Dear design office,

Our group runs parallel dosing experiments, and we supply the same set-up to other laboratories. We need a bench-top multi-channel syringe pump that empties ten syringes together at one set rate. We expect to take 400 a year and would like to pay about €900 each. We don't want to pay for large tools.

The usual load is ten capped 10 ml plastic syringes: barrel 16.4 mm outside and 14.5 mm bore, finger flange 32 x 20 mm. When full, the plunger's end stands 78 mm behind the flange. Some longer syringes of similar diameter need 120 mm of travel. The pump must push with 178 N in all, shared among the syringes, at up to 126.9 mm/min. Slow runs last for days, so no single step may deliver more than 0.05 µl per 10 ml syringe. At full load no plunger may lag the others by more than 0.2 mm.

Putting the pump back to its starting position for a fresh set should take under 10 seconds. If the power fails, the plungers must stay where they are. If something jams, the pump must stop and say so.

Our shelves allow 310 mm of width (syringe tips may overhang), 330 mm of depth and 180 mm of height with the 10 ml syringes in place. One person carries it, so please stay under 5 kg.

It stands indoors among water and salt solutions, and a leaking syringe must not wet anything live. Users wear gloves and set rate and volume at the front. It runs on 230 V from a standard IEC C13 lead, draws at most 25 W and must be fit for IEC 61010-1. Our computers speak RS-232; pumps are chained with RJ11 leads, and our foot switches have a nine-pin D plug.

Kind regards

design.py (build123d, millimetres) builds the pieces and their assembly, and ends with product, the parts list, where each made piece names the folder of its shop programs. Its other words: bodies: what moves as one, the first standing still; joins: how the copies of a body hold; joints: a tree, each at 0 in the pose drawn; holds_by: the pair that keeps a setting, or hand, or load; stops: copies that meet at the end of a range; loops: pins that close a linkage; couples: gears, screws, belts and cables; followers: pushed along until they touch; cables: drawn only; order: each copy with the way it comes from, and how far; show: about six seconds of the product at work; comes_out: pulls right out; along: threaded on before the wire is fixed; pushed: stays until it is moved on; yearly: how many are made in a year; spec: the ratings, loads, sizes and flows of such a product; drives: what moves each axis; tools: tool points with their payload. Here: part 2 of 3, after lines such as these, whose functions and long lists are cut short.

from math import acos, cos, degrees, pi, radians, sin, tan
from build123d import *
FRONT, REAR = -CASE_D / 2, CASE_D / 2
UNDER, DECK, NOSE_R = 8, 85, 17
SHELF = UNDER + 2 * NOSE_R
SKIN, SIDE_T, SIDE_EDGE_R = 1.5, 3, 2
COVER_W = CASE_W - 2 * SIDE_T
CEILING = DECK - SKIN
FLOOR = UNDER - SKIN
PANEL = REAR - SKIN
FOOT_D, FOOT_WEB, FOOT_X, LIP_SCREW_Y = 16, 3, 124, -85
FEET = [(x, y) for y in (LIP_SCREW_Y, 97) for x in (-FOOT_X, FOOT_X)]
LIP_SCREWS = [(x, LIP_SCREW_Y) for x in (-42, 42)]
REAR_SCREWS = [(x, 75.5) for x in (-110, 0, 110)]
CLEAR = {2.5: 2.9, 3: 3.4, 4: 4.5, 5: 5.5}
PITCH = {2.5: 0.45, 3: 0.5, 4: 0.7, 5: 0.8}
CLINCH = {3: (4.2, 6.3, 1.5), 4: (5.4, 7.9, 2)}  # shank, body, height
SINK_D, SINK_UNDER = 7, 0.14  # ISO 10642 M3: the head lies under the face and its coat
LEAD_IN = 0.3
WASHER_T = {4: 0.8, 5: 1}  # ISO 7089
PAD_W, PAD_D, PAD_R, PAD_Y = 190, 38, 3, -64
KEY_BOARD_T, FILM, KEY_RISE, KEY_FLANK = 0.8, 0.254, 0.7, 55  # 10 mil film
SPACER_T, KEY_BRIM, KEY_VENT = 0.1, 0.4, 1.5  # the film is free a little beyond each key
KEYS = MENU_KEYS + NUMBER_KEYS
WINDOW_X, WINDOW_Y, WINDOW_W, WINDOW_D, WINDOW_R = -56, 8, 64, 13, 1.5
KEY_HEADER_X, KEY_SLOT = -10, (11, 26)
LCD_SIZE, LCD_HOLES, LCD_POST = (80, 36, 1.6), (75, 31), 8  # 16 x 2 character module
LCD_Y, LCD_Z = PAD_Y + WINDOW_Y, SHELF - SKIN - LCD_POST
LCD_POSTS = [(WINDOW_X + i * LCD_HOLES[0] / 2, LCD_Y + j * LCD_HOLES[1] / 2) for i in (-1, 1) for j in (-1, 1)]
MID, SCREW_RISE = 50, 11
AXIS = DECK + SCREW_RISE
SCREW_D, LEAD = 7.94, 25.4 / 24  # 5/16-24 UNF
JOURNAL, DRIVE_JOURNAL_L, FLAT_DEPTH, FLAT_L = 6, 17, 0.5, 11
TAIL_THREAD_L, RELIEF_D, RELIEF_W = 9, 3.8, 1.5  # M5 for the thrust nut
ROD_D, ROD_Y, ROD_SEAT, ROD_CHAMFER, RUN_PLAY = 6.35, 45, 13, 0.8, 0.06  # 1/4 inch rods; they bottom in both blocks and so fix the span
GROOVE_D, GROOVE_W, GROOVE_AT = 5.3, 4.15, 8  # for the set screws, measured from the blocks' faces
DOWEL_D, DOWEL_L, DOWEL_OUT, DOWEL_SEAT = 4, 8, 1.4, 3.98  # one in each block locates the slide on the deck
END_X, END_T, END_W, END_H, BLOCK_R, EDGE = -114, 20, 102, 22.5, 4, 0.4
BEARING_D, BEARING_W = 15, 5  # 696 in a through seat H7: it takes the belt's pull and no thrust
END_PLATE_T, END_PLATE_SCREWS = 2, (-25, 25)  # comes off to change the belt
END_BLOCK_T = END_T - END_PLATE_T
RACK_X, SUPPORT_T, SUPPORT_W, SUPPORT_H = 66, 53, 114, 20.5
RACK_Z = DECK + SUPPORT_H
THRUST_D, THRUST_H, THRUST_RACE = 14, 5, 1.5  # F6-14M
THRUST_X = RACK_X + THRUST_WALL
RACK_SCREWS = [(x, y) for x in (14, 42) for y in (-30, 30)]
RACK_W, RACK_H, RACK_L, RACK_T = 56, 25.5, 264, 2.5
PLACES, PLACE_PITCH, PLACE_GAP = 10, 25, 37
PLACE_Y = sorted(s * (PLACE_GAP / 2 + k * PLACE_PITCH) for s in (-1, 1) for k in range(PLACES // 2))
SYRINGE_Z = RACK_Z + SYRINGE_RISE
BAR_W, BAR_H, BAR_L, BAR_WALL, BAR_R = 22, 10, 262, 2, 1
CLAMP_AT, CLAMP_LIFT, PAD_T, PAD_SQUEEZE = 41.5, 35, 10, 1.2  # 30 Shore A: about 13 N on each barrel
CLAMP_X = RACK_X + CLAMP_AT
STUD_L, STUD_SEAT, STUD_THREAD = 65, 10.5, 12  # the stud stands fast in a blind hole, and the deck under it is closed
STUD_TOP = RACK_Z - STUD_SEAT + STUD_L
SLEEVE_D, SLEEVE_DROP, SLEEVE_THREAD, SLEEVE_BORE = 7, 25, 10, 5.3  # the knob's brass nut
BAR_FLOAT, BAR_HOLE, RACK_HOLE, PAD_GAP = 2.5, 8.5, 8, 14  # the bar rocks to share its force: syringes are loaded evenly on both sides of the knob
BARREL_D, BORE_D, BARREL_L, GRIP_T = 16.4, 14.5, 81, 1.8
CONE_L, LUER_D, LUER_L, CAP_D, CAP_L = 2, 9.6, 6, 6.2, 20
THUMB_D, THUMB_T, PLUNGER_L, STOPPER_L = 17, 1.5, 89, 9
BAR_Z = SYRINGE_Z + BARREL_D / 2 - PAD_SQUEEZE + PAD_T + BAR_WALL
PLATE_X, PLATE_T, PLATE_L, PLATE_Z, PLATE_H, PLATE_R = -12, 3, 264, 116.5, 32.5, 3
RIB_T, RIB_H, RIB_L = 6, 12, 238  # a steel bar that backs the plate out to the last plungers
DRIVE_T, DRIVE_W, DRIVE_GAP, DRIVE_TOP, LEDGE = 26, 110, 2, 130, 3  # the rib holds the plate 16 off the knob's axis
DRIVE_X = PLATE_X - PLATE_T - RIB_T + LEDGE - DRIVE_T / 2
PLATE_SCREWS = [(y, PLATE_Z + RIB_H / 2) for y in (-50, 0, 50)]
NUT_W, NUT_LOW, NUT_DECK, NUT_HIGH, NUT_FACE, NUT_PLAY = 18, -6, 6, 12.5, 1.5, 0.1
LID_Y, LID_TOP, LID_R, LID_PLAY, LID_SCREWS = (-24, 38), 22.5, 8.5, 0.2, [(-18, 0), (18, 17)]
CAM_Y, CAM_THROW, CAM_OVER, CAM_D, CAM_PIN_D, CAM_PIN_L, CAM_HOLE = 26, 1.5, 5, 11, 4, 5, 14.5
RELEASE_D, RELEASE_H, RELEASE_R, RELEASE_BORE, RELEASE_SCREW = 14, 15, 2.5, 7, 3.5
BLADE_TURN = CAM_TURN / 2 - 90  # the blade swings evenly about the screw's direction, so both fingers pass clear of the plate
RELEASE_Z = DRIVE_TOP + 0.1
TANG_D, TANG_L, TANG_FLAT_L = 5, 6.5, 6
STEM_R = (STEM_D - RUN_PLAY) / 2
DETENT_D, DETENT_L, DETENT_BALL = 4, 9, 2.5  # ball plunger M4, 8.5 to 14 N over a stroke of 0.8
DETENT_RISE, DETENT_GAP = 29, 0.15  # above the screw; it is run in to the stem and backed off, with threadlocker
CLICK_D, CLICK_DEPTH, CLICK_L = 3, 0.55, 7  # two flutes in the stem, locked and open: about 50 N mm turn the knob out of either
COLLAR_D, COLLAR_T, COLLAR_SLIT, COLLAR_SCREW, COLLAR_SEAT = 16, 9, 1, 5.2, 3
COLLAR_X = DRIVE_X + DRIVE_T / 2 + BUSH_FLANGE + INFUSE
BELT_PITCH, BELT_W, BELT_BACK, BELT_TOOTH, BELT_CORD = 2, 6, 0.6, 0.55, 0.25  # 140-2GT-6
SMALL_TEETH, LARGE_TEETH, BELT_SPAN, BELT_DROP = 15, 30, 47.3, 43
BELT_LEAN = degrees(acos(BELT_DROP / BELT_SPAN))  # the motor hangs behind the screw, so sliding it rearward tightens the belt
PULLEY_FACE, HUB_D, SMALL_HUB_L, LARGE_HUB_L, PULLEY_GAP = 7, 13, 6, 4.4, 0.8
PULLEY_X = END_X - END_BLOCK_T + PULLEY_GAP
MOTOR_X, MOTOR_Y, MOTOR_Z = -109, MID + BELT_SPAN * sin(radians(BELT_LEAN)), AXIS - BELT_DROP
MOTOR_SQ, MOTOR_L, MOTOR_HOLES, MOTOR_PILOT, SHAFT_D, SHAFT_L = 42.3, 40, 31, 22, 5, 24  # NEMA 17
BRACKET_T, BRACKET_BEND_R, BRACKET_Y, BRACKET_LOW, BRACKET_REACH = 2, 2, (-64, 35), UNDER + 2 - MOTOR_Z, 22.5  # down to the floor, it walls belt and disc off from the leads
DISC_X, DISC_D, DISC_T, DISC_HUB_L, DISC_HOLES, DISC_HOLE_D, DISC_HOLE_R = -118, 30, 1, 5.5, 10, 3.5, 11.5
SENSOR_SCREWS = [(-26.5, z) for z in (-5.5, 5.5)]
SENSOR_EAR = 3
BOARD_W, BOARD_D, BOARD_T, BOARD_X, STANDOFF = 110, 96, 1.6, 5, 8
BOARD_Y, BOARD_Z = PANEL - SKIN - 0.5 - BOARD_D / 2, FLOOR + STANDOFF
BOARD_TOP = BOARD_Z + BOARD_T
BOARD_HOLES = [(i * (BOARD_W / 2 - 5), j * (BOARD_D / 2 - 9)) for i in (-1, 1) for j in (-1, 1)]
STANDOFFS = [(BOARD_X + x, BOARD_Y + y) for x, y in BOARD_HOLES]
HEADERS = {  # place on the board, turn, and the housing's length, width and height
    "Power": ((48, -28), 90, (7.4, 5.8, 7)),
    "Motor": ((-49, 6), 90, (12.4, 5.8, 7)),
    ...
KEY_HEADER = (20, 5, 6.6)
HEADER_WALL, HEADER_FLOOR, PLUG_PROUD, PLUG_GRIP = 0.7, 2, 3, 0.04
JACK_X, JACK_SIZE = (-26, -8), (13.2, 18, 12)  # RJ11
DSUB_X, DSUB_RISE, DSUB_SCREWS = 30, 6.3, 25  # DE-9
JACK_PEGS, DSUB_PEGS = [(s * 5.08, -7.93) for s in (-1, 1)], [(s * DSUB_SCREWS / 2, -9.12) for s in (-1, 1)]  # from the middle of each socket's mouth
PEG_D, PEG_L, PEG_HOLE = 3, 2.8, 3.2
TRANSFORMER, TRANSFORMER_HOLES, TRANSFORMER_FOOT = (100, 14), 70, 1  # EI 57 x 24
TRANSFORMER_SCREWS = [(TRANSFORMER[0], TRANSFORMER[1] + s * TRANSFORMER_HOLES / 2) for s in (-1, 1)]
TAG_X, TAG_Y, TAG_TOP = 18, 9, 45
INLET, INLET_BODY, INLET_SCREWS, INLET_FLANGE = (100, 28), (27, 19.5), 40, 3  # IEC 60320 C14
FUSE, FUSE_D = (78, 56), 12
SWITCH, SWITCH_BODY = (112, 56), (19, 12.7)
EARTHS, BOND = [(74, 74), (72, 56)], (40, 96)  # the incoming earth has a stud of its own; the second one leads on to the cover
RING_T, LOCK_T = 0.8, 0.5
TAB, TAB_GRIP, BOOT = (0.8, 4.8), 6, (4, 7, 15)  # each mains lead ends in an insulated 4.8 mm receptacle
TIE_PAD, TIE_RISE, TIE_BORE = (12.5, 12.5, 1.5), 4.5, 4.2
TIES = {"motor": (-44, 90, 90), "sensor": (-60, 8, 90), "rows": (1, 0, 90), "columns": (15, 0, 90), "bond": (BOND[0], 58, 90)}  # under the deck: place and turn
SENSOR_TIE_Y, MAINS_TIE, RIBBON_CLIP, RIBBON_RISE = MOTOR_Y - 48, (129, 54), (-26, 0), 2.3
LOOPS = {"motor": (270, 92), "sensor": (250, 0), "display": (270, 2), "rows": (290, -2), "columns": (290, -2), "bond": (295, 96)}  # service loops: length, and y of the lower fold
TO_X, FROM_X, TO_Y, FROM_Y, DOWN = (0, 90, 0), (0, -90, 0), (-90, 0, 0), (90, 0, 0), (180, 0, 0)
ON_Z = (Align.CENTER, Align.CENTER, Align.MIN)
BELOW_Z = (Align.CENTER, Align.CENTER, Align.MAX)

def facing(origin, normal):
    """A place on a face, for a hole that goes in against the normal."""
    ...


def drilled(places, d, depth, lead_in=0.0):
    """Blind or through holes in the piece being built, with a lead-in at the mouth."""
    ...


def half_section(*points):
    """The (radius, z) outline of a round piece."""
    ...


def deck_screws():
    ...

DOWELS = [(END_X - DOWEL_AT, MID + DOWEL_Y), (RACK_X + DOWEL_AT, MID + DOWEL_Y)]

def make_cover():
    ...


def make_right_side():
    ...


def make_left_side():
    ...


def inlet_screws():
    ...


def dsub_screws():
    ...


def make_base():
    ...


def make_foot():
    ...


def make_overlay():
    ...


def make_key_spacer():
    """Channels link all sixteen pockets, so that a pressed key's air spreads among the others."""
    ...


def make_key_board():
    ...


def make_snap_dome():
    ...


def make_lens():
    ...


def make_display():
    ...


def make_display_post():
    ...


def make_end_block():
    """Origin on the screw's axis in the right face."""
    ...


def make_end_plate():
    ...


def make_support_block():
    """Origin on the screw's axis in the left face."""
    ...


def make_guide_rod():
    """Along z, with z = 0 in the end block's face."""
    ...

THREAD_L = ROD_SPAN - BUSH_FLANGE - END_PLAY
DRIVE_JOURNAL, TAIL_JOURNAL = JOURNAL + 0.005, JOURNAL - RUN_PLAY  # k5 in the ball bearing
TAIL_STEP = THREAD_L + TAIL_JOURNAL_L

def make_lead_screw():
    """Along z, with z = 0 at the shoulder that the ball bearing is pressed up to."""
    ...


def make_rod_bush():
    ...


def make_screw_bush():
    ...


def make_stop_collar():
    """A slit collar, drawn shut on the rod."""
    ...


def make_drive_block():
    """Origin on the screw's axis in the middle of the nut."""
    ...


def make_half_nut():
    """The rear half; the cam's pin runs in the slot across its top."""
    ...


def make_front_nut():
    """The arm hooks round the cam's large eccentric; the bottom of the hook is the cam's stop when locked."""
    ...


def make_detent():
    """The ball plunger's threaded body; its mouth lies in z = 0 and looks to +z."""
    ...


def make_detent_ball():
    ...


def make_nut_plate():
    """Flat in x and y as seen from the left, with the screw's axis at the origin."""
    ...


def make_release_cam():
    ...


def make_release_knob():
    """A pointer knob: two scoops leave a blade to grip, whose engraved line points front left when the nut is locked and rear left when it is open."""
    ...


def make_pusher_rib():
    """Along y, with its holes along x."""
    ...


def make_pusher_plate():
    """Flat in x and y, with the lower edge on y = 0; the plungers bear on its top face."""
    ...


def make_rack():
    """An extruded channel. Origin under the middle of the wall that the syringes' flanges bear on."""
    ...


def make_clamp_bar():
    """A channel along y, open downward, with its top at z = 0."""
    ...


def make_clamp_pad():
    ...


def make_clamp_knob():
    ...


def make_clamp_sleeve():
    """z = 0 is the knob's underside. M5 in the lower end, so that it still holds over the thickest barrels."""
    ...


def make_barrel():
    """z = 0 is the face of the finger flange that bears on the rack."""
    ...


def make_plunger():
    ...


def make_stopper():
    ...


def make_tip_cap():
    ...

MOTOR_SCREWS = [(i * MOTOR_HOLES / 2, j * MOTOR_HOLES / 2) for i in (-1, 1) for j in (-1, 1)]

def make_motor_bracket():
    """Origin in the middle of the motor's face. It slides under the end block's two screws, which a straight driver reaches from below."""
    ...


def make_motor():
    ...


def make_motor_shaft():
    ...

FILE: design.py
def tip_radius(teeth):
    return teeth * BELT_PITCH / (2 * pi) - BELT_CORD


def pulley(teeth, bore, hub_length, flange):
    r = tip_radius(teeth)
    with BuildPart() as wheel:
        with BuildSketch():
            Circle(r)
            with PolarLocations(r - 0.1, teeth):
                Circle(0.55, mode=Mode.SUBTRACT)
        extrude(amount=PULLEY_FACE)
        with Locations((0, 0, PULLEY_FACE)):
            Cylinder(HUB_D / 2, hub_length, align=ON_Z)
        if flange:
            Cylinder(r + 1.2, flange, align=BELOW_Z)
        Hole(bore / 2)
        add(drilled([facing((HUB_D / 2, 0, PULLEY_FACE + hub_length / 2), (1, 0, 0))], 3, HUB_D / 2), mode=Mode.SUBTRACT)
    return wheel.part


def make_screw_pulley():
    return pulley(LARGE_TEETH, JOURNAL, LARGE_HUB_L, 0)


def make_motor_pulley():
    return pulley(SMALL_TEETH, SHAFT_D, SMALL_HUB_L, 0.6)


def belt_loop(grow):
    """The outline round both pulleys, with the screw's at the origin and the motor's toward +x."""
    a, b = tip_radius(LARGE_TEETH) + grow, tip_radius(SMALL_TEETH) + grow
    turn = acos((a - b) / BELT_SPAN)
    top, bottom = [((a * cos(turn), s * a * sin(turn)), (BELT_SPAN + b * cos(turn), s * b * sin(turn))) for s in (1, -1)]
    with BuildSketch(mode=Mode.PRIVATE) as loop:
        with BuildLine():
            Line(*top)
            Line(*bottom)
            ThreePointArc(top[0], (-a, 0), bottom[0])
            ThreePointArc(top[1], (BELT_SPAN + b, 0), bottom[1])
        make_face()
    return loop.sketch


def make_belt():
    inside = belt_loop(0)
    with BuildPart() as belt:
        with BuildSketch():
            add(belt_loop(BELT_BACK))
            add(inside, mode=Mode.SUBTRACT)
            for run in inside.edges().filter_by(GeomType.LINE):  # the teeth that lie in the pulleys' grooves are left off
                with Locations(*[run.position_at(k * BELT_PITCH, PositionMode.LENGTH) for k in range(2, 22)]):
                    Circle(BELT_TOOTH)
        extrude(amount=BELT_W)
    return belt.part


def make_stall_disc():
    with BuildPart() as disc:
        Cylinder(DISC_D / 2, DISC_T, align=ON_Z)
        Cylinder(HUB_D / 2, DISC_T + DISC_HUB_L, align=ON_Z)
        add(drilled([Pos(0, 0, DISC_T + DISC_HUB_L)], SHAFT_D, DISC_T + DISC_HUB_L, LEAD_IN), mode=Mode.SUBTRACT)
        with PolarLocations(DISC_HOLE_R, DISC_HOLES):
            Hole(DISC_HOLE_D / 2)
        add(drilled([facing((HUB_D / 2, 0, DISC_T + DISC_HUB_L / 2), (1, 0, 0))], 3, HUB_D / 2), mode=Mode.SUBTRACT)
    return disc.part


def make_stall_sensor():
    """Origin on the motor's axis in the bracket's face; the disc runs in its slot."""
    slot = DISC_X + DISC_T / 2 - MOTOR_X + BRACKET_T
    with BuildPart() as sensor:
        with Locations((0, -9, 0)):
            Box(-2 * slot, 12, 6.4, align=(Align.MAX, Align.MAX, Align.CENTER))
        with Locations((slot, -9, 0)):
            Box(4, 7.5, 6.4, align=(Align.CENTER, Align.MAX, Align.CENTER), mode=Mode.SUBTRACT)
        with Locations((0, -20, 0)):
            Box(SENSOR_EAR, 10.5, 18, align=(Align.MAX, Align.MAX, Align.CENTER))
        add(drilled([facing((0, y, z), (1, 0, 0)) for y, z in SENSOR_SCREWS], CLEAR[3], SENSOR_EAR), mode=Mode.SUBTRACT)
    return sensor.part


# ---------------------------------------------------------------- supply and main board


def make_main_board():
    with BuildPart() as board:
        with BuildSketch():
            RectangleRounded(BOARD_W, BOARD_D, 2)
            with Locations(*BOARD_HOLES):
                Circle(3.2 / 2, mode=Mode.SUBTRACT)
            for x, y, pegs in [(x, PANEL, JACK_PEGS) for x in JACK_X] + [(DSUB_X, PANEL - SKIN, DSUB_PEGS)]:
                with Locations((x - BOARD_X, y - BOARD_Y)), Locations(*pegs):
                    Circle(PEG_HOLE / 2, mode=Mode.SUBTRACT)
        extrude(amount=BOARD_T)
    return board.part


def make_header(length, width, height):
    """A shrouded header with a key way in one wall."""
    with BuildPart() as header:
        Box(length, width, height, align=ON_Z)
        with Locations((0, 0, HEADER_FLOOR)):
            Box(length - 2 * HEADER_WALL, width - 2 * HEADER_WALL, height, align=ON_Z, mode=Mode.SUBTRACT)
            Box(2.2, width, height, align=(Align.CENTER, Align.MIN, Align.MIN), mode=Mode.SUBTRACT)
    return header.part


def make_plug(length, width, height):
    with BuildPart() as plug:
        with Locations((0, 0, HEADER_FLOOR)):
            Box(length - 2 * HEADER_WALL + PLUG_GRIP, width - 2 * HEADER_WALL, height - HEADER_FLOOR, align=ON_Z)
            Box(2, width / 2, height - HEADER_FLOOR, align=(Align.CENTER, Align.MIN, Align.MIN))
        with Locations((0, 0, height)):
            Box(length, width - 2 * HEADER_WALL, PLUG_PROUD, align=ON_Z)
    return plug.part


def make_serial_jack():
    """Its mouth lies in y = 0 and looks to +y."""
    with BuildPart() as jack:
        Box(*JACK_SIZE, align=(Align.CENTER, Align.MAX, Align.MIN))
        with Locations(*JACK_PEGS):
            Cylinder(PEG_D / 2, PEG_L, align=BELOW_Z)
        with Locations((0, 0, 3.8)):
            Box(9.9, 13, 6.8, align=(Align.CENTER, Align.MAX, Align.MIN), mode=Mode.SUBTRACT)
            Box(4.2, 13, 2.8, align=(Align.CENTER, Align.MAX, Align.MAX), mode=Mode.SUBTRACT)
    return jack.part


def make_ttl_socket():
    """Its flange lies in y = 0, against the inside of the panel."""
    with BuildPart() as socket:
        Box(30.8, 12.7, 12.5, align=(Align.CENTER, Align.MAX, Align.MIN))
        with Locations(*DSUB_PEGS):
            Cylinder(PEG_D / 2, PEG_L, align=BELOW_Z)
        with BuildSketch(Plane.XZ):
            with Locations((0, DSUB_RISE)):
                Trapezoid(16.9, 7.9, 80, rotation=180)
            fillet(vertices(), 2)
        extrude(amount=-6)
        pins = [(2.77 * (k - (n - 1) / 2), DSUB_RISE + z) for n, z in ((5, 1.42), (4, -1.42)) for k in range(n)]
        add(drilled([facing((x, 6, z), (0, 1, 0)) for x, z in pins], 1.1, 5), mode=Mode.SUBTRACT)
        add(drilled([facing((x - DSUB_X, 0, DSUB_RISE), (0, 1, 0)) for x, _ in dsub_screws()], 3, 6), mode=Mode.SUBTRACT)
    return socket.part


def make_jack_screw():
    with BuildPart() as screw:
        with BuildSketch():
            RegularPolygon(2.5, 6, major_radius=False)
        extrude(amount=4.5)
        Cylinder(1.5, 6, align=BELOW_Z)
        add(drilled([Pos(0, 0, 4.5)], 3, 3.5), mode=Mode.SUBTRACT)
    return screw.part


def make_transformer():
    with BuildPart() as transformer:
        Box(26, 59, 49, align=ON_Z)
        with BuildSketch():
            RectangleRounded(20, TRANSFORMER_HOLES + 12, 3)
            with GridLocations(0, TRANSFORMER_HOLES, 1, 2):
                Circle(CLEAR[4] / 2, mode=Mode.SUBTRACT)
        extrude(amount=TRANSFORMER_FOOT)
        with BuildSketch(Plane.XY.offset(10.5)):
            RectangleRounded(44, 37, 6)
        extrude(amount=28)
        with Locations((0, 0, TAG_TOP)), GridLocations(2 * TAG_X, 2 * TAG_Y, 2, 2):
            Box(*TAB, 7, align=BELOW_Z)
    return transformer.part


INLET_TAGS = {"N": (-7, -2), "L": (7, -2), "E": (0, 2)}
INLET_DEPTH = 25


def make_mains_inlet():
    """The flange stands on z = 0, outside the panel."""
    with BuildPart() as inlet:
        with BuildSketch():
            RectangleRounded(INLET_SCREWS + 10, 22.5, 6)
            with GridLocations(INLET_SCREWS, 0, 2, 1):
                Circle(CLEAR[3] / 2, mode=Mode.SUBTRACT)
        extrude(amount=INLET_FLANGE)
        with BuildSketch():
            RectangleRounded(*INLET_BODY, 2)
        extrude(amount=-16)
        with BuildSketch(Plane.XY.offset(INLET_FLANGE)):
            Rectangle(24.5, 16.5)
            chamfer(vertices().group_by(Axis.Y)[0], 4.5)
        extrude(amount=-17, mode=Mode.SUBTRACT)
        with Locations(*[(x, -z, -14) for x, z in INLET_TAGS.values()]):
            Box(2, 4, 15, align=ON_Z)
            Box(*TAB, INLET_DEPTH - 14, align=BELOW_Z)
    return inlet.part


FUSE_DEPTH, FUSE_SIDE_TAG, FUSE_TAG_X = 36, 24, 5


def make_fuse_holder():
    with BuildPart() as holder:
        revolve(half_section((0, 6), (5.5, 6), (5.5, 2), (7.5, 2), (7.5, 0), (FUSE_D / 2, 0), (FUSE_D / 2, -11), (4, -11), (4, -29), (0, -29)), Axis.Z)
        with Locations((0, 0, 6)):
            Box(1.2, 11, 1.5, align=BELOW_Z, mode=Mode.SUBTRACT)
        with Locations((0, 0, -29)):
            Box(*TAB, FUSE_DEPTH - 29, align=BELOW_Z)
        with Locations((3, 0, -FUSE_SIDE_TAG)):
            Box(FUSE_TAG_X - 3, 4.8, 0.8, align=(Align.MIN, Align.CENTER, Align.MAX))
        with Locations((FUSE_TAG_X, 0, -FUSE_SIDE_TAG)):
            Box(*TAB, FUSE_DEPTH - FUSE_SIDE_TAG, align=BELOW_Z)
    return holder.part


SWITCH_TAG_X, SWITCH_DEPTH = 3.5, 17.1


def make_mains_switch():
    with BuildPart() as switch:
        Box(21, 15, 2, align=ON_Z)
        Box(*SWITCH_BODY, 11, align=BELOW_Z)
        with BuildSketch(Plane.XZ):
            Polygon((-8.3, 2), (8.3, 2), (8.3, 5.1), (0, 3.3), (-8.3, 3), align=None)
        extrude(amount=5, both=True)
        with BuildSketch(Plane.XZ):  # barbs that catch behind the panel
            Polygon((-10, -SKIN - 0.05), (-9.5, -6), (9.5, -6), (10, -SKIN - 0.05), align=None)
        extrude(amount=3, both=True)
        with Locations((0, 0, -SWITCH_DEPTH)), GridLocations(2 * SWITCH_TAG_X, 0, 2, 1):
            Box(*TAB, 7, align=ON_Z)
    return switch.part


def make_receptacle():
    """The tab ends at z = 0, and the lead leaves toward +z."""
    with BuildPart() as boot:
        with BuildSketch(Plane.XY.offset(-TAB_GRIP)):
            RectangleRounded(*BOOT[:2], 1)
        extrude(amount=BOOT[2])
        Box(TAB[0] - PLUG_GRIP, TAB[1], TAB_GRIP, align=BELOW_Z, mode=Mode.SUBTRACT)
        Cylinder(1.2, BOOT[2], align=ON_Z, mode=Mode.SUBTRACT)
    return boot.part


def make_tie_mount():
    """The lead runs along x through the tie's loop."""
    with BuildPart() as mount:
        Box(*TIE_PAD, align=ON_Z)
        with BuildSketch(Plane.YZ):
            with Locations((0, TIE_RISE)):
                Circle(TIE_BORE / 2 + 1.1)
                Circle(TIE_BORE / 2, mode=Mode.SUBTRACT)
        extrude(amount=1.25, both=True)
    return mount.part


def make_ribbon_clip():
    """The ribbon runs along y under its sprung arm."""
    with BuildPart() as clip:
        Box(26, 12, 2 * RIBBON_RISE, align=ON_Z)
        with Locations((2, 0, RIBBON_RISE)):
            Box(26, 12, 1.3, mode=Mode.SUBTRACT)
    return clip.part


RING_REACH = 15


def make_ring_terminal():
    with BuildPart() as ring:
        with BuildSketch():
            Circle(4)
            Rectangle(RING_REACH, 3.6, align=(Align.MIN, Align.CENTER))
            Circle(4.3 / 2, mode=Mode.SUBTRACT)
        extrude(amount=RING_T)
        with Locations((RING_REACH, 0, 0)):
            Box(6, 3.6, 3, align=(Align.MAX, Align.CENTER, Align.MIN))
    return ring.part


def make_lock_washer():  # DIN 6798 A, M4
    with BuildPart() as washer:
        with BuildSketch():
            Circle(4)
            Circle(4.3 / 2, mode=Mode.SUBTRACT)
            with PolarLocations(4, 11):
                Rectangle(2, 0.5, mode=Mode.SUBTRACT)
        extrude(amount=LOCK_T)
    return washer.part


def make_weld_stud():
    with BuildPart() as stud:
        Cylinder(3.5, 1, align=ON_Z)
        Cylinder(2, 10, align=ON_Z)
    return stud.part


# ---------------------------------------------------------------- standard parts


def screw_part(d, length, head, key, key_depth):
    """A screw with its head's (radius, z) outline and a hexagon socket."""
    tip = 0.12 * d
    with BuildPart() as screw:
        revolve(half_section((0, -length), (d / 2 - tip, -length), (d / 2, tip - length), *head, (0, head[-1][1])), Axis.Z)
        with BuildSketch(Plane.XY.offset(head[-1][1])):
            RegularPolygon(key / 2, 6, major_radius=False)
        extrude(amount=-key_depth, mode=Mode.SUBTRACT)
    return screw.part


def make_cap_screw(d, length):  # ISO 4762
    r, key = {2.5: (2.25, 2), 3: (2.75, 2.5), 4: (3.5, 3)}[d]
    return screw_part(d, length, [(d / 2, 0), (r, 0), (r, 0.9 * d), (0.9 * r, d)], key, 0.55 * d)


def make_button_screw(d, length):  # ISO 7380
    r, h, key = 0.95 * d, 0.55 * d, {3: 2, 4: 2.5}[d]
    return screw_part(d, length, [(d / 2, 0), (r, 0), (r, 0.15 * h), (0.88 * r, 0.45 * h), (0.68 * r, 0.78 * h), (0.43 * r, h)], key, 0.6 * h)


def make_sunk_screw(d, length):  # ISO 10642
    return screw_part(d, length, [(d / 2, -0.62 * d), (1.12 * d, 0)], 2, 1.3)


def make_set_screw(d, length):  # ISO 4026
    return screw_part(d, length, [(d / 2, 0)], d / 2, 0.39 * length)


def make_stud(d, length):
    with BuildPart() as stud:
        Cylinder(d / 2, length, align=BELOW_Z)
        chamfer(edges().filter_by(GeomType.CIRCLE).sort_by(Axis.Z)[0], 0.12 * d)
    return stud.part


def make_dowel(d, length):  # ISO 2338
    with BuildPart() as dowel:
        Cylinder(d / 2, length, align=ON_Z)
        chamfer(edges().filter_by(GeomType.CIRCLE), 0.1 * d)
    return dowel.part


def make_clinch_stud(d, length):
    with BuildPart() as stud:
        Cylinder(d / 2, length, align=ON_Z)
        chamfer(edges().filter_by(GeomType.CIRCLE).sort_by(Axis.Z)[-1], 0.12 * d)
    return stud.part


def make_nut(d, across, height):
    with BuildPart() as nut:
        with BuildSketch():
            RegularPolygon(across / 2, 6, major_radius=False)
            Circle(d / 2, mode=Mode.SUBTRACT)
        extrude(amount=height)
    return nut.part


def make_lock_nut():  # ISO 7040 M5
    with BuildPart() as nut:
        add(make_nut(5, 8, 4.7))
        revolve(half_section((2.5, 4.7), (3.75, 4.7), (3.2, 6.2), (2.5, 6.2)), Axis.Z)
    return nut.part


def make_ring(bore, outside, height):
    with BuildPart() as ring:
        Cylinder(outside / 2, height, align=ON_Z)
        Hole(bore / 2)
    return ring.part


def make_clinch_nut(d):
    shank, body, height = CLINCH[d]
    with BuildPart() as nut:
        Cylinder(body / 2, height, align=ON_Z)
        Cylinder(shank / 2, 0.9, align=BELOW_Z)
        Hole(d / 2)
    return nut.part


def header_place(name):
    (x, y), turn, _ = HEADERS[name]
    return Location((BOARD_X + x, BOARD_Y + y, BOARD_TOP), (0, 0, turn))


KEY_HEADER_PLACE = Location((KEY_HEADER_X, PAD_Y, SHELF), (180, 0, 90))
RELEASE_PLACE = Location((DRIVE_X, MID + CAM_Y, RELEASE_Z), (0, 0, BLADE_TURN))
DETENT_BALL_AT = (DRIVE_X - STEM_R + CLICK_DEPTH - DETENT_BALL / 2, MID + CAM_Y, AXIS + DETENT_RISE)
PULLEY_SCREW_X = {"screw": PULLEY_X + PULLEY_FACE + LARGE_HUB_L / 2, "motor": PULLEY_X + PULLEY_FACE + SMALL_HUB_L / 2, "disc": DISC_X + DISC_T + DISC_HUB_L / 2}
SYRINGES = [MID + y for y in PLACE_Y]
BRACKET_FACE = MOTOR_X - BRACKET_T


def tag(i, j):
    return (TRANSFORMER[0] + i * TAG_X, TRANSFORMER[1] + j * TAG_Y, UNDER + TAG_TOP)


def inlet_tag(core):
    return (INLET[0] + INLET_TAGS[core][0], PANEL - INLET_DEPTH, INLET[1] + INLET_TAGS[core][1])


FUSE_TAGS = [(FUSE[0] + x, PANEL - FUSE_DEPTH, FUSE[1]) for x in (0, FUSE_TAG_X)]
SWITCH_TAGS = [(SWITCH[0] + s * SWITCH_TAG_X, PANEL - SWITCH_DEPTH, SWITCH[1]) for s in (-1, 1)]
PANEL_TAGS = [inlet_tag(core) for core in INLET_TAGS] + FUSE_TAGS + SWITCH_TAGS

if __name__ == "__main__":
    foot, post, rod, rod_bush, ring = make_foot(), make_display_post(), make_guide_rod(), make_rod_bush(), make_ring_terminal()
    barrel, plunger, stopper, cap, jack, jack_screw = make_barrel(), make_plunger(), make_stopper(), make_tip_cap(), make_serial_jack(), make_jack_screw()
    clinch_3, clinch_4, standoff, nut_4 = make_clinch_nut(3), make_clinch_nut(4), make_ring(3, CLINCH[3][0], STANDOFF), make_nut(4, 7, 3.2)
    cap_25x6, cap_3x6, cap_3x8, cap_4x10, sunk_3x10 = make_cap_screw(2.5, 6), make_cap_screw(3, 6), make_cap_screw(3, 8), make_cap_screw(4, 10), make_sunk_screw(3, 10)
    button_3x6, button_3x8, button_4x8, button_4x10 = make_button_screw(3, 6), make_button_screw(3, 8), make_button_screw(4, 8), make_button_screw(4, 10)
    set_3x4, set_4x6, washer_4, lock_washer, dome = make_set_screw(3, 4), make_set_screw(4, 6), make_ring(4.3, 9, WASHER_T[4]), make_lock_washer(), make_snap_dome()
    cap_4x12, sunk_3x16, dowel, clamp_pad = make_cap_screw(4, 12), make_sunk_screw(3, 16), make_dowel(DOWEL_D, DOWEL_L), make_clamp_pad()
    receptacle, tie_mount = make_receptacle(), make_tie_mount()
    assembly = Compound(children=[
        Location() * make_cover(),  # Cover-1
        Location((-COVER_W / 2, 0, 0)) * make_left_side(),  # Left side-1
        Location((COVER_W / 2, 0, 0)) * make_right_side(),  # Right side-1
        Location() * make_base(),  # Base-1
        *[Location((x, y, FLOOR)) * foot for x, y in FEET],  # Foot
        *[Location((x, y, FLOOR - FOOT_WEB), DOWN) * button_4x10 for x, y in FEET],  # Foot screw
        *[Location((x, y, FLOOR), DOWN) * button_4x8 for x, y in LIP_SCREWS],  # Lip screw
        *[Location((x, REAR, z), TO_Y) * button_3x6 for x, z in REAR_SCREWS],  # Rear screw
        *[Location((x, y, UNDER + SKIN)) * clinch_4 for x, y in FEET[:2] + LIP_SCREWS],  # Lip nut
        *[Location((x, y, UNDER)) * clinch_4 for x, y in FEET[2:]],  # Floor nut
        *[Location((x, y, FLOOR), DOWN) * clinch_4 for x, y in TRANSFORMER_SCREWS],  # Floor nut
        *[Location((x, PANEL - SKIN, z), FROM_Y) * clinch_3 for x, z in REAR_SCREWS + inlet_screws()],  # Panel nut
        Location((0, PAD_Y, SHELF)) * make_key_board(),  # Key board-1
        *[Location((x, PAD_Y + y, SHELF + KEY_BOARD_T)) * dome for x, y, _ in KEYS],  # Snap dome
        Location((0, PAD_Y, SHELF + KEY_BOARD_T)) * make_key_spacer(),  # Key spacer-1
        Location((0, PAD_Y, SHELF + KEY_BOARD_T + SPACER_T)) * make_overlay(),  # Overlay-1
        Location((WINDOW_X, LCD_Y, SHELF)) * make_lens(),  # Lens-1
        KEY_HEADER_PLACE * make_header(*KEY_HEADER),  # Key board header-1
        KEY_HEADER_PLACE * make_plug(*KEY_HEADER),  # Key board plug-1
        *[Location((x, y, SHELF - SKIN)) * post for x, y in LCD_POSTS],  # Display post
        Location((WINDOW_X, LCD_Y, LCD_Z)) * make_display(),  # Display-1
        *[Location((x, y, LCD_Z - LCD_SIZE[2]), DOWN) * cap_25x6 for x, y in LCD_POSTS],  # Display screw
        Location((END_X, MID, AXIS)) * make_end_block(),  # End block-1
        Location((END_X - END_BLOCK_T, MID, AXIS), (90, -90, 0)) * make_end_plate(),  # End plate-1
        *[Location((END_X - END_T + SINK_UNDER, MID + y, AXIS), FROM_X) * make_sunk_screw(3, 8) for y in END_PLATE_SCREWS],  # End plate screw
        Location((RACK_X, MID, AXIS)) * make_support_block(),  # Support block-1
        *[Location((x, y, DECK - DOWEL_OUT)) * dowel for x, y in DOWELS],  # Slide dowel
        *[Location((x, y, CEILING - BRACKET_T), DOWN) * washer_4 for x, y in deck_screws()[:2]],  # Bracket washer
        *[Location((x, y, CEILING - BRACKET_T - WASHER_T[4]), DOWN) * cap_4x12 for x, y in deck_screws()[:2]],  # End block screw
        *[Location((x, y, CEILING - LOCK_T), DOWN) * cap_4x10 for x, y in deck_screws()[2:]],  # Support screw
        *[Location((END_X, MID + y, AXIS), TO_X) * rod for y in (-ROD_Y, ROD_Y)],  # Guide rod
        *[Location((x, MID + y, AXIS - GROOVE_D / 2 - 6), DOWN) * set_4x6 for x in (END_X - GROOVE_AT, RACK_X + GROOVE_AT) for y in (-ROD_Y, ROD_Y)],  # Rod screw
        Location((END_X, MID, AXIS), TO_X) * make_lead_screw(),  # Lead screw-1
        Location((END_X, MID, AXIS), FROM_X) * make_ring(JOURNAL, 8.9, BEARING_W),  # Bearing inner ring-1
        Location((END_X, MID, AXIS), FROM_X) * make_ring(8.94, BEARING_D, BEARING_W),  # Bearing outer ring-1
        Location((RACK_X, MID, AXIS), FROM_X) * make_screw_bush(),  # Screw bush-1
        Location((THRUST_X, MID, AXIS), TO_X) * make_ring(JOURNAL + 0.2, THRUST_D, THRUST_RACE),  # Thrust bearing seat-1
        Location((THRUST_X + THRUST_RACE, MID, AXIS), TO_X) * make_ring(JOURNAL, THRUST_D - 0.2, THRUST_H - THRUST_RACE),  # Thrust bearing race-1
        Location((THRUST_X + THRUST_H, MID, AXIS), TO_X) * make_ring(5.3, 10, WASHER_T[5]),  # Thrust washer-1
        Location((THRUST_X + THRUST_H + WASHER_T[5], MID, AXIS), TO_X) * make_lock_nut(),  # Thrust nut-1
        Location((COLLAR_X, MID - ROD_Y, AXIS), TO_X) * make_stop_collar(),  # Stop collar-1
        Location((COLLAR_X + COLLAR_T / 2, MID - ROD_Y - COLLAR_SEAT, AXIS + COLLAR_SCREW), FROM_Y) * cap_3x8,  # Collar screw-1
        Location((DRIVE_X, MID, AXIS)) * make_drive_block(),  # Drive block-1
        *[Location((DRIVE_X + way * DRIVE_T / 2, MID + y, AXIS), (0, way * 90, 0)) * rod_bush for way in (-1, 1) for y in (-ROD_Y, ROD_Y)],  # Rod bush
        Location((DRIVE_X, MID, AXIS)) * make_half_nut(),  # Half nut-1
        Location((DRIVE_X, MID, AXIS)) * make_front_nut(),  # Front half nut-1
        Location((DRIVE_X - STEM_R - DETENT_GAP, MID + CAM_Y, AXIS + DETENT_RISE), TO_X) * make_detent(),  # Detent-1
        Location(DETENT_BALL_AT) * make_detent_ball(),  # Detent ball-1
        Location((DRIVE_X - NUT_W / 2, MID, AXIS), (90, -90, 0)) * make_nut_plate(),  # Nut plate-1
        *[Location((DRIVE_X - DRIVE_T / 2 + SINK_UNDER, MID + y, AXIS + z), FROM_X) * sunk_3x10 for y, z in LID_SCREWS],  # Nut plate screw
        Location((DRIVE_X, MID + CAM_Y, AXIS + NUT_HIGH)) * make_release_cam(),  # Release cam-1
        RELEASE_PLACE * make_release_knob(),  # Release knob-1
        RELEASE_PLACE * Location((0, FLAT_DEPTH - TANG_D / 2 - 4, RELEASE_SCREW), FROM_Y) * set_3x4,  # Knob screw-1
        Location((PLATE_X - PLATE_T, MID, PLATE_Z), (90, 90, 0)) * make_pusher_plate(),  # Pusher plate-1
        Location((PLATE_X - PLATE_T - RIB_T / 2, MID, PLATE_Z + RIB_H / 2)) * make_pusher_rib(),  # Pusher rib-1
        *[Location((PLATE_X - SINK_UNDER, MID + y, z), TO_X) * sunk_3x16 for y, z in PLATE_SCREWS],  # Plate screw
        Location((RACK_X, MID, RACK_Z)) * make_rack(),  # Rack-1
        *[Location((RACK_X + x, MID + y, RACK_Z + RACK_T)) * button_4x10 for x, y in RACK_SCREWS],  # Rack screw
        Location((CLAMP_X, MID, BAR_Z)) * make_clamp_bar(),  # Clamp bar-1
        *[Location((CLAMP_X, MID + s * (BAR_L + PAD_GAP) / 4, BAR_Z - BAR_WALL - PAD_T)) * clamp_pad for s in (-1, 1)],  # Clamp pad
        Location((CLAMP_X, MID, BAR_Z)) * make_clamp_knob(),  # Clamp knob-1
        Location((CLAMP_X, MID, BAR_Z)) * make_clamp_sleeve(),  # Clamp sleeve-1
        Location((CLAMP_X, MID, STUD_TOP)) * make_stud(5, STUD_L),  # Clamp stud-1
        *[Location((RACK_X, y, SYRINGE_Z), TO_X) * barrel for y in SYRINGES],  # Barrel
        *[Location((PLATE_X, y, SYRINGE_Z), TO_X) * plunger for y in SYRINGES],  # Plunger
        *[Location((PLATE_X + PLUNGER_L, y, SYRINGE_Z), TO_X) * stopper for y in SYRINGES],  # Stopper
        *[Location((RACK_X + BARREL_L + CONE_L + 1, y, SYRINGE_Z), TO_X) * cap for y in SYRINGES],  # Tip cap
        Location((MOTOR_X, MOTOR_Y, MOTOR_Z)) * make_motor_bracket(),  # Motor bracket-1
        Location((MOTOR_X, MOTOR_Y, MOTOR_Z), FROM_X) * make_motor(),  # Motor-1
        Location((MOTOR_X, MOTOR_Y, MOTOR_Z), FROM_X) * make_motor_shaft(),  # Motor shaft-1
        *[Location((BRACKET_FACE, MOTOR_Y + y, MOTOR_Z + z), FROM_X) * cap_3x6 for y, z in MOTOR_SCREWS],  # Motor screw
        Location((PULLEY_X, MID, AXIS), TO_X) * make_screw_pulley(),  # Screw pulley-1
        Location((PULLEY_X, MOTOR_Y, MOTOR_Z), TO_X) * make_motor_pulley(),  # Motor pulley-1
        Location((PULLEY_X + (PULLEY_FACE - BELT_W) / 2, MID, AXIS), (BELT_LEAN, 90, 0)) * make_belt(),  # Belt-1
        Location((DISC_X, MOTOR_Y, MOTOR_Z), TO_X) * make_stall_disc(),  # Stall disc-1

        Location((PULLEY_SCREW_X["screw"], MID, AXIS - DRIVE_JOURNAL / 2 + FLAT_DEPTH - 4), DOWN) * set_3x4,  # Hub screw-1
        *[Location((PULLEY_SCREW_X[hub], MOTOR_Y, MOTOR_Z - SHAFT_D / 2 + FLAT_DEPTH - 4), DOWN) * set_3x4 for hub in ("motor", "disc")],  # Hub screw
        Location((BRACKET_FACE, MOTOR_Y, MOTOR_Z)) * make_stall_sensor(),  # Stall sensor-1
        *[Location((BRACKET_FACE - SENSOR_EAR, MOTOR_Y + y, MOTOR_Z + z), FROM_X) * cap_3x8 for y, z in SENSOR_SCREWS],  # Sensor screw
        *[Location((MOTOR_X, MOTOR_Y + y, MOTOR_Z + z), TO_X) * clinch_3 for y, z in SENSOR_SCREWS],  # Sensor nut
        *[Location((x, y, FLOOR)) * standoff for x, y in STANDOFFS],  # Standoff
        Location((BOARD_X, BOARD_Y, BOARD_Z)) * make_main_board(),  # Main board-1
        *[Location((x, y, BOARD_TOP)) * button_3x6 for x, y in STANDOFFS],  # Board screw
        header_place("Power") * make_header(*HEADERS["Power"][2]),  # Power header-1
        header_place("Power") * make_plug(*HEADERS["Power"][2]),  # Power plug-1
        header_place("Motor") * make_header(*HEADERS["Motor"][2]),  # Motor header-1
        header_place("Motor") * make_plug(*HEADERS["Motor"][2]),  # Motor plug-1
        header_place("Sensor") * make_header(*HEADERS["Sensor"][2]),  # Sensor header-1
        header_place("Sensor") * make_plug(*HEADERS["Sensor"][2]),  # Sensor plug-1
        header_place("Display") * make_header(*HEADERS["Display"][2]),  # Display header-1
        header_place("Display") * make_plug(*HEADERS["Display"][2]),  # Display plug-1
        header_place("Keypad") * make_header(*HEADERS["Keypad"][2]),  # Keypad header-1
        header_place("Keypad") * make_plug(*HEADERS["Keypad"][2]),  # Keypad plug-1
        *[Location((x, PANEL, BOARD_TOP)) * jack for x in JACK_X],  # Serial jack
        Location((DSUB_X, PANEL - SKIN, BOARD_TOP)) * make_ttl_socket(),  # TTL socket-1
        *[Location((x, PANEL, z), TO_Y) * jack_screw for x, z in dsub_screws()],  # Jack screw
        Location((*TRANSFORMER, UNDER)) * make_transformer(),  # Transformer-1
        Location((INLET[0], PANEL, INLET[1]), TO_Y) * make_mains_inlet(),  # Mains inlet-1
        *[Location((x, PANEL + INLET_FLANGE, z), TO_Y) * button_3x8 for x, z in inlet_screws()],  # Inlet screw
        *[Location((x, y, UNDER + TRANSFORMER_FOOT + LOCK_T)) * make_button_screw(4, 6) for x, y in TRANSFORMER_SCREWS],  # Transformer screw
        Location((FUSE[0], PANEL, FUSE[1]), TO_Y) * make_fuse_holder(),  # Fuse holder-1
        Location((FUSE[0], PANEL - SKIN, FUSE[1]), FROM_Y) * make_nut(FUSE_D, 18, 6),  # Fuse holder nut-1
        Location((SWITCH[0], PANEL, SWITCH[1]), TO_Y) * make_mains_switch(),  # Mains switch-1
        *[Location((x, y, FLOOR)) * make_clinch_stud(4, 10) for x, y in EARTHS],  # Earth stud
        Location((*BOND, CEILING), DOWN) * make_weld_stud(),  # Bonding stud-1
        Location((*EARTHS[0], UNDER), (0, 0, -20)) * ring,  # Ring terminal-1
        Location((*EARTHS[1], UNDER), (0, 0, -90)) * ring,  # Ring terminal-2
        Location((*BOND, CEILING - 1), (180, 0, 90)) * ring,  # Ring terminal-3
        *[Location((x, y, UNDER + RING_T)) * lock_washer for x, y in EARTHS],  # Lock washer
        Location((*BOND, CEILING - 1 - RING_T), DOWN) * lock_washer,  # Lock washer-3
        *[Location((x, y, UNDER + TRANSFORMER_FOOT)) * lock_washer for x, y in TRANSFORMER_SCREWS],  # Lock washer
        *[Location((x, y, CEILING), DOWN) * lock_washer for x, y in deck_screws()[2:]],  # Lock washer
        *[Location((x, y, UNDER + RING_T + LOCK_T)) * nut_4 for x, y in EARTHS],  # Earth nut
        Location((*BOND, CEILING - 1 - RING_T - LOCK_T), DOWN) * nut_4,  # Earth nut-3
        *[Location(tab, FROM_Y) * receptacle for tab in PANEL_TAGS],  # Receptacle
        *[Location(tag(1, j)) * receptacle for j in (-1, 1)],  # Receptacle
        *[Location((x, y, CEILING), (180, 0, turn)) * tie_mount for x, y, turn in TIES.values()],  # Tie mount
        Location((BRACKET_FACE, SENSOR_TIE_Y, MOTOR_Z), (0, -90, 90)) * tie_mount,  # Tie mount-6
        Location((*MAINS_TIE, UNDER), (0, 0, 90)) * tie_mount,  # Tie mount-7
        Location((*RIBBON_CLIP, CEILING), DOWN) * make_ribbon_clip(),  # Ribbon clip-1
    ])


def copies(name, first, last=None):
    """Names of the copies 1 to first, or first to last."""
    return [f"{name}-{k}" for k in (range(first, last + 1) if last else range(1, first + 1))]


def made(folder, material, finish, **more):
    return {"folder": folder, "material": material, "finish": finish, **more}


def bought(name, finish, material, grams, **more):
    return {"bought": name, "finish": finish, "material": material, "grams": grams, **more}


def thread(male, d, pitch, start, end):
    return {"male": male, "d": d, "pitch": pitch, "from": list(start), "to": list(end)}


def put(names, way=None, travel=30):
    step = {"put": [names] if isinstance(names, str) else names}
    return {**step, "from": list(way), "travel": travel} if way else step


def wire(d, colour, *way):
    return {"d": d, "finish": f"{colour} plastic", "through": [["frame", list(at), list(along)] for at, along in way]}


def plug_top(name, aside=0.0, along=0.0):
    (x, y), _, (_, _, height) = HEADERS[name]
    return (BOARD_X + x + along, BOARD_Y + y + aside, BOARD_TOP + height + PLUG_PROUD)


def straight(start, along, length):
    """Two points of a lead that runs straight."""
    return (start, along), (tuple(a + length * b for a, b in zip(start, along)), along)


def out_of(tab, along):
    """A mains lead's way from its tab out of the receptacle."""
    return straight(tab, along, BOOT[2] - TAB_GRIP + 1)


def into(tab, along):
    return [(at, along) for at, _ in reversed(out_of(tab, tuple(-v for v in along)))]


def tied(name):
    return (*TIES[name][:2], CEILING - TIE_RISE)


def bent(start, along, toward, r, angle):
    """Points of a lead that bends at the radius r."""
    return [(tuple(round(p + r * (a * sin(t) + b * (1 - cos(t))), 2) for p, a, b in zip(start, along, toward)), tuple(round(a * cos(t) + b * sin(t), 3) for a, b in zip(along, toward)))
            for t in map(radians, range(0, angle + 1, 45))]


def service_loop(name, tie, way, end):
    """A lead's spare length, folded to an S: it leaves its last tie along y (way 1 or -1) and comes down on its plug."""
    (length, lower), (x, y, z) = LOOPS[name], tie
    r, out, back = (z - end[2]) / 5, (0, way, 0), (0, -way, 0)
    upper = lower + (y - end[1] + way * (length - 2.5 * pi * r + r)) / 2
    return [(tie, out), *bent((x, upper, z), out, NZ, r, 180), *bent(((x + end[0]) / 2, lower, z - 2 * r), back, NZ, r, 180), *bent((end[0], end[1] - way * r, end[2] + r), out, NZ, r, 90)]


X, Y, Z, NX, NY, NZ = (1, 0, 0), (0, 1, 0), (0, 0, 1), (-1, 0, 0), (0, -1, 0), (0, 0, -1)
CASE_PAINT, PALE_PAINT, BLACK = "#dad8d4 paint", "#d6d7d4 paint", "black anodised"
AL_SHEET, AL_BAR = "aluminium 5052-H32", "aluminium 6061-T6"
SYRINGE, MOTOR = "syringe 10 ml Luer lock with tip cap", "stepper motor NEMA 17 x 40, 1.8 deg, 1.2 A, 0.4 N m, 5 W"
THRUST_BEARING = "thrust ball bearing F6-14M, 6 x 14 x 5, stainless, greased"
DETENT = "ball spring plunger M4 x 9, slotted, stainless, ball 2.5, stroke 0.8, 8.5 to 14 N"
THRUST, TOP_SPEED = 178, 126.9 / 60
CLAMP_TURNS = CLAMP_LIFT / PITCH[5] * 360
STUD_OFF = STUD_TOP - BAR_Z + SLEEVE_DROP + 1
STUD_TURNS = STUD_OFF / PITCH[5] * 360
CAM_AT = (DRIVE_X, MID + CAM_Y)
POINTER = (sin(radians(BLADE_TURN)), -cos(radians(BLADE_TURN)), 0)
PLUNGER_ROOM = RACK_X + BARREL_L - 1 - (PLATE_X + PLUNGER_L + STOPPER_L)
CONNECTORS = {"Power": "JST XH 2-way", "Motor": "JST XH 4-way", "Sensor": "JST PH 4-way", "Display": "IDC 16-way", "Keypad": "JST PH 8-way", "Key board": "JST PH 8-way SMD"}

product = {
    "name": "Ten-syringe laboratory infusion pump",
    "yearly": 400,
    "pieces": {
        "Cover": made("cover", AL_SHEET, CASE_PAINT),
        "Left side": made("left_side", AL_SHEET, CASE_PAINT),
        "Right side": made("right_side", AL_SHEET, CASE_PAINT),
        "Base": made("base", "steel DC01", "zinc steel"),
        "Overlay": made("overlay", "PC", "#1c1e26 plastic"),
        "Key spacer": made("key_spacer", "PET", "black plastic"),
        "Key board": made("key_board", "FR4", "black plastic"),
        "Lens": made("lens", "PC", "clear"),
        "End block": made("end_block", AL_BAR, BLACK),
        "End plate": made("end_plate", AL_BAR, BLACK),
        "Support block": made("support_block", AL_BAR, BLACK),
        "Drive block": made("drive_block", AL_BAR, BLACK),
        "Guide rod": made("guide_rod", "stainless steel 420", "stainless steel"),
        "Lead screw": made("lead_screw", "stainless steel 304", "stainless steel",
                           threads=[thread(True, SCREW_D, LEAD, (0, 0, 0), (0, 0, THREAD_L)), thread(True, 5, PITCH[5], (0, 0, TAIL_STEP + RELIEF_W), (0, 0, TAIL_STEP + TAIL_THREAD_L))]),
        "Rod bush": made("rod_bush", "phosphor bronze", "bronze"),
        "Screw bush": made("screw_bush", "phosphor bronze", "bronze"),
        "Half nut": made("half_nut", "brass C360", "brass"),
        "Front half nut": made("front_nut", "brass C360", "brass"),
        "Nut plate": made("nut_plate", AL_BAR, BLACK),
        "Release cam": made("release_cam", "stainless steel 303", "stainless steel"),
        "Release knob": made("release_knob", AL_BAR, BLACK),
        "Pusher plate": made("pusher_plate", AL_BAR, PALE_PAINT),
        "Pusher rib": made("pusher_rib", "steel C45", PALE_PAINT),
        "Rack": made("rack", AL_BAR, PALE_PAINT),
        "Clamp bar": made("clamp_bar", AL_BAR, "aluminium"),
        "Clamp pad": made("clamp_pad", "rubber EPDM", "black rubber"),
        "Clamp knob": made("clamp_knob", AL_BAR, BLACK),
        "Clamp sleeve": made("clamp_sleeve", "brass C360", "brass"),
        "Motor bracket": made("motor_bracket", "steel DC01", "zinc steel"),
        "Stall disc": made("stall_disc", AL_BAR, BLACK),
        "Main board": made("main_board", "FR4", "green plastic"),
        "Barrel": bought(SYRINGE, "clear", "PP", 4.5),
        "Plunger": bought(SYRINGE, "clear", "PP", 2.5),
        "Stopper": bought(SYRINGE, "black rubber", "rubber", 1.2),
        "Tip cap": bought(SYRINGE, "clear", "PP", 0.4),
        "Motor": bought(MOTOR, "dark grey paint", "steel", 280, threads=[thread(False, 3, PITCH[3], (x, y, 0), (x, y, -4.5)) for x, y in MOTOR_SCREWS]),
        "Motor shaft": bought(MOTOR, "steel", "steel", 5),
        "Screw pulley": bought("timing pulley 2GT 30 teeth, bore 6", "aluminium", "aluminium", 6,
                               threads=[thread(False, 3, PITCH[3], (HUB_D / 2, 0, PULLEY_FACE + LARGE_HUB_L / 2), (JOURNAL / 2, 0, PULLEY_FACE + LARGE_HUB_L / 2))]),
        "Motor pulley": bought("timing pulley 2GT 15 teeth, bore 5", "aluminium", "aluminium", 3,
                               threads=[thread(False, 3, PITCH[3], (HUB_D / 2, 0, PULLEY_FACE + SMALL_HUB_L / 2), (SHAFT_D / 2, 0, PULLEY_FACE + SMALL_HUB_L / 2))]),
        "Stop collar": bought("clamp collar, bore 1/4 inch, 16 x 9, for M3", "stainless steel", "stainless steel 303", 10,
                              threads=[thread(False, 3, PITCH[3], (-COLLAR_SCREW, COLLAR_SLIT / 2, COLLAR_T / 2), (-COLLAR_SCREW, 6, COLLAR_T / 2))]),
        "Detent": bought(DETENT, "stainless steel", "stainless steel 303", 0.5, threads=[thread(True, DETENT_D, PITCH[DETENT_D], (0, 0, 0), (0, 0, -DETENT_L))]),
        "Detent ball": bought(DETENT, "stainless steel", "stainless steel 440C", 0.06),
        "Belt": bought("timing belt 140-2GT-6, 70 teeth", "black rubber", "rubber", 1),
        "Stall sensor": bought("slotted optical sensor 5 V with leads", "black plastic", "PC", 3),
        "Display": bought("LCD module 16 x 2, backlit, 5 V 0.3 W, with ribbon", "#3a3f42 plastic", "FR4", 32),
        "Snap dome": bought("snap dome key contact, oblong 8.4 x 4, 2.5 N, with a centre nib, on its retainer tape", "stainless steel", "stainless spring steel 301", 0.03),
        "Display post": bought("weld standoff M2.5 x 8", "aluminium", AL_SHEET, 0.4, threads=[thread(False, 2.5, PITCH[2.5], (0, 0, -LCD_POST), (0, 0, -2))]),
        "Transformer": bought("transformer 230 V to 15 V, 25 VA, with thermal fuse", "dark grey paint", "steel", 620),
        "Mains inlet": bought("mains inlet IEC 60320 C14, 250 V 10 A", "black plastic", "PA6 V0", 12),
        "Fuse holder": bought("panel fuse holder with fuse 5 x 20, T125 mA 250 V", "black plastic", "PA6 V0", 7, threads=[thread(True, FUSE_D, 1, (0, 0, 0), (0, 0, -11))]),
        "Fuse holder nut": {"bought": "ISO4035 M12x1"},
        "Mains switch": bought("rocker switch 250 V 6 A, snap-in 19 x 13", "black plastic", "PA6 V0", 5),
        "Serial jack": bought("modular jack RJ11 6P6C, right angle", "black plastic", "PBT-GF30", 3),
        "TTL socket": bought("D-sub socket DE-9, right angle", "steel", "steel", 9,
                             threads=[thread(False, 3, PITCH[3], (x - DSUB_X, 0, DSUB_RISE), (x - DSUB_X, -6, DSUB_RISE)) for x, _ in dsub_screws()]),
        "Jack screw": bought("D-sub jack screw M3 x 6", "steel", "steel", 0.9, threads=[thread(True, 3, PITCH[3], (0, 0, 0), (0, 0, -6))]),
        **{f"{name} {half}": bought(f"{kind} {half}", "black plastic" if name == "Display" else "white plastic", "PA6 V0", 1) for name, kind in CONNECTORS.items() for half in ("header", "plug")},
        "Ring terminal": bought("ring terminal M4", "tin", "copper", 0.8),
        "Receptacle": bought("quick-connect receptacle 4.8 x 0.8, fully insulated, crimped", "red plastic", "PA6 V0", 0.7),
        "Tie mount": bought("cable tie mount 12.5 x 12.5, self-adhesive, with its tie", "white plastic", "PA6 V0", 0.5),
        "Ribbon clip": bought("flat cable clip 26 x 12, self-adhesive", "grey plastic", "PA6 V0", 1.2),
        "Lock washer": bought("toothed lock washer DIN 6798 A M4", "zinc steel", "spring steel", 0.1),
        "Bonding stud": bought("weld stud M4 x 10", "aluminium", AL_SHEET, 0.5, threads=[thread(True, 4, PITCH[4], (0, 0, 1), (0, 0, 10))]),
        "Foot": bought("rubber bumper 16 x 6.5 with steel washer, for M4", "black rubber", "rubber", 2),
        "Bearing inner ring": {"bought": "BEARING 696"},
        "Bearing outer ring": {"bought": "BEARING 696", "finish": "blackened steel"},
        "Thrust bearing seat": bought(THRUST_BEARING, "stainless steel", "stainless steel 440C", 1.3),
        "Thrust bearing race": bought(THRUST_BEARING, "stainless steel", "stainless steel 440C", 2.2),
        "Thrust washer": {"bought": "ISO7089 M5"},
        "Thrust nut": {"bought": "ISO7040 M5"},
        "Slide dowel": {"bought": f"ISO2338 {DOWEL_D}x{DOWEL_L}"},
        "Clamp stud": {"bought": f"ROD M5x{STUD_L}", "finish": "blackened steel"},
        "Earth stud": {"bought": "STUD M4x10"},
        "Earth nut": {"bought": "ISO4032 M4"},
        "Standoff": {"bought": f"STANDOFF M3x{STANDOFF}"},
        "End plate screw": {"bought": "ISO10642 M3x8"},
        "Motor screw": {"bought": "ISO4762 M3x6"},
        "Rod screw": {"bought": "ISO4026 M4x6"},  # all set screws go in with threadlocker
        "Bracket washer": {"bought": "ISO7089 M4"},
        "Display screw": {"bought": "ISO4762 M2.5x6"},
        "Plate screw": {"bought": "ISO10642 M3x16"},
        "Nut plate screw": {"bought": "ISO10642 M3x10"},
        "Inlet screw": {"bought": "ISO7380 M3x8"},
        "Transformer screw": {"bought": "ISO7380 M4x6"},
        "Lip screw": {"bought": "ISO7380 M4x8"},
        "End block screw": {"bought": "ISO4762 M4x12"},
        "Support screw": {"bought": "ISO4762 M4x10"},  # toothed washers under them bite through the coat and earth the slide
        **{name: {"bought": "CLINCH M4"} for name in ("Lip nut", "Floor nut")},
        **{name: {"bought": "ISO7380 M4x10"} for name in ("Foot screw", "Rack screw")},
        **{name: {"bought": "ISO7380 M3x6"} for name in ("Rear screw", "Board screw")},
        **{name: {"bought": "CLINCH M3"} for name in ("Panel nut", "Sensor nut")},
        **{name: {"bought": "ISO4762 M3x8"} for name in ("Collar screw", "Sensor screw")},
        **{name: {"bought": "ISO4026 M3x4"} for name in ("Hub screw", "Knob screw")},
    },
    "bodies": {
        "frame": ["Cover-1"],
        "pusher": ["Drive block-1", *copies("Rod bush", 4), "Nut plate-1", *copies("Nut plate screw", 2), "Pusher plate-1", "Pusher rib-1", *copies("Plate screw", 3), "Detent-1"],
        "screw": ["Lead screw-1", "Bearing inner ring-1", "Screw pulley-1", "Hub screw-1", "Thrust bearing race-1", "Thrust washer-1", "Thrust nut-1"],
        "rotor": ["Motor shaft-1", "Motor pulley-1", "Stall disc-1", "Hub screw-2", "Hub screw-3"],
        "half nut": ["Half nut-1"],
        "front half nut": ["Front half nut-1"],
        "release knob": ["Release cam-1", "Release knob-1", "Knob screw-1"],
        "detent": ["Detent ball-1"],
        "clamp knob": ["Clamp knob-1", "Clamp sleeve-1"],
        "clamp bar": ["Clamp bar-1", *copies("Clamp pad", 2)],
        **{f"plunger {k}": [f"Plunger-{k}", f"Stopper-{k}"] for k in range(1, PLACES + 1)},
    },
    "joins": [
        ["Left side-1", "Cover-1", "weld"], ["Right side-1", "Cover-1", "weld"],  # TIG, ground smooth
        *[[name, "Cover-1", "weld"] for name in copies("Display post", 4) + ["Bonding stud-1"]],  # stud welds
        # Nuts, standoffs and earth studs in sheet are self-clinching: the sheet flows into an undercut of the shank
        *[[name, "Cover-1", "press"] for name in copies("Lip nut", 4)],
        *[[name, "Base-1", "press"] for name in copies("Floor nut", 4) + copies("Panel nut", 5) + copies("Standoff", 4) + copies("Earth stud", 2)],
        ["Key board-1", "Cover-1", "glue"], *[[name, "Key spacer-1", "glue"] for name in ("Key board-1", "Lens-1", "Overlay-1")],  # transfer tape
        *[[name, "Key board-1", "glue"] for name in copies("Snap dome", len(KEYS))],
        ["Bearing inner ring-1", "Lead screw-1", "press"], ["Screw bush-1", "Support block-1", "press"],
        ["Slide dowel-1", "End block-1", "press"], ["Slide dowel-2", "Support block-1", "press"],
        *[[name, "Drive block-1", "press"] for name in copies("Rod bush", 4)],
        *[[name, "Motor bracket-1", "press"] for name in copies("Sensor nut", 2)],
        ["Stop collar-1", "Guide rod-1", "clamp"],
        *[[name, "Clamp bar-1", "glue"] for name in copies("Clamp pad", 2)], ["Clamp sleeve-1", "Clamp knob-1", "press"],
        ["Clamp stud-1", "Support block-1", "glue"],  # screwed in with threadlocker
        *[[name, "Cover-1", "glue"] for name in copies("Tie mount", len(TIES)) + ["Ribbon clip-1"]], ["Tie mount-6", "Motor bracket-1", "glue"], ["Tie mount-7", "Base-1", "glue"],
        *[[f"Receptacle-{k}", name, "press"] for k, name in enumerate(3 * ["Mains inlet-1"] + 2 * ["Fuse holder-1"] + 2 * ["Mains switch-1"] + 2 * ["Transformer-1"], 1)],
        ["Mains switch-1", "Base-1", "snap"],
        *[[name, "Rack-1", "rests"] for name in copies("Barrel", PLACES)],  # while the clamp bar is off
        ["Key board header-1", "Key board-1", "solder"],
        *[[name, "Main board-1", "solder"] for name in [f"{name} header-1" for name in HEADERS] + copies("Serial jack", 2) + ["TTL socket-1"]],
        *[[f"{name} plug-1", f"{name} header-1", "press"] for name in CONNECTORS],  # contact springs and friction ramps hold them, and they pull off by hand
    ],
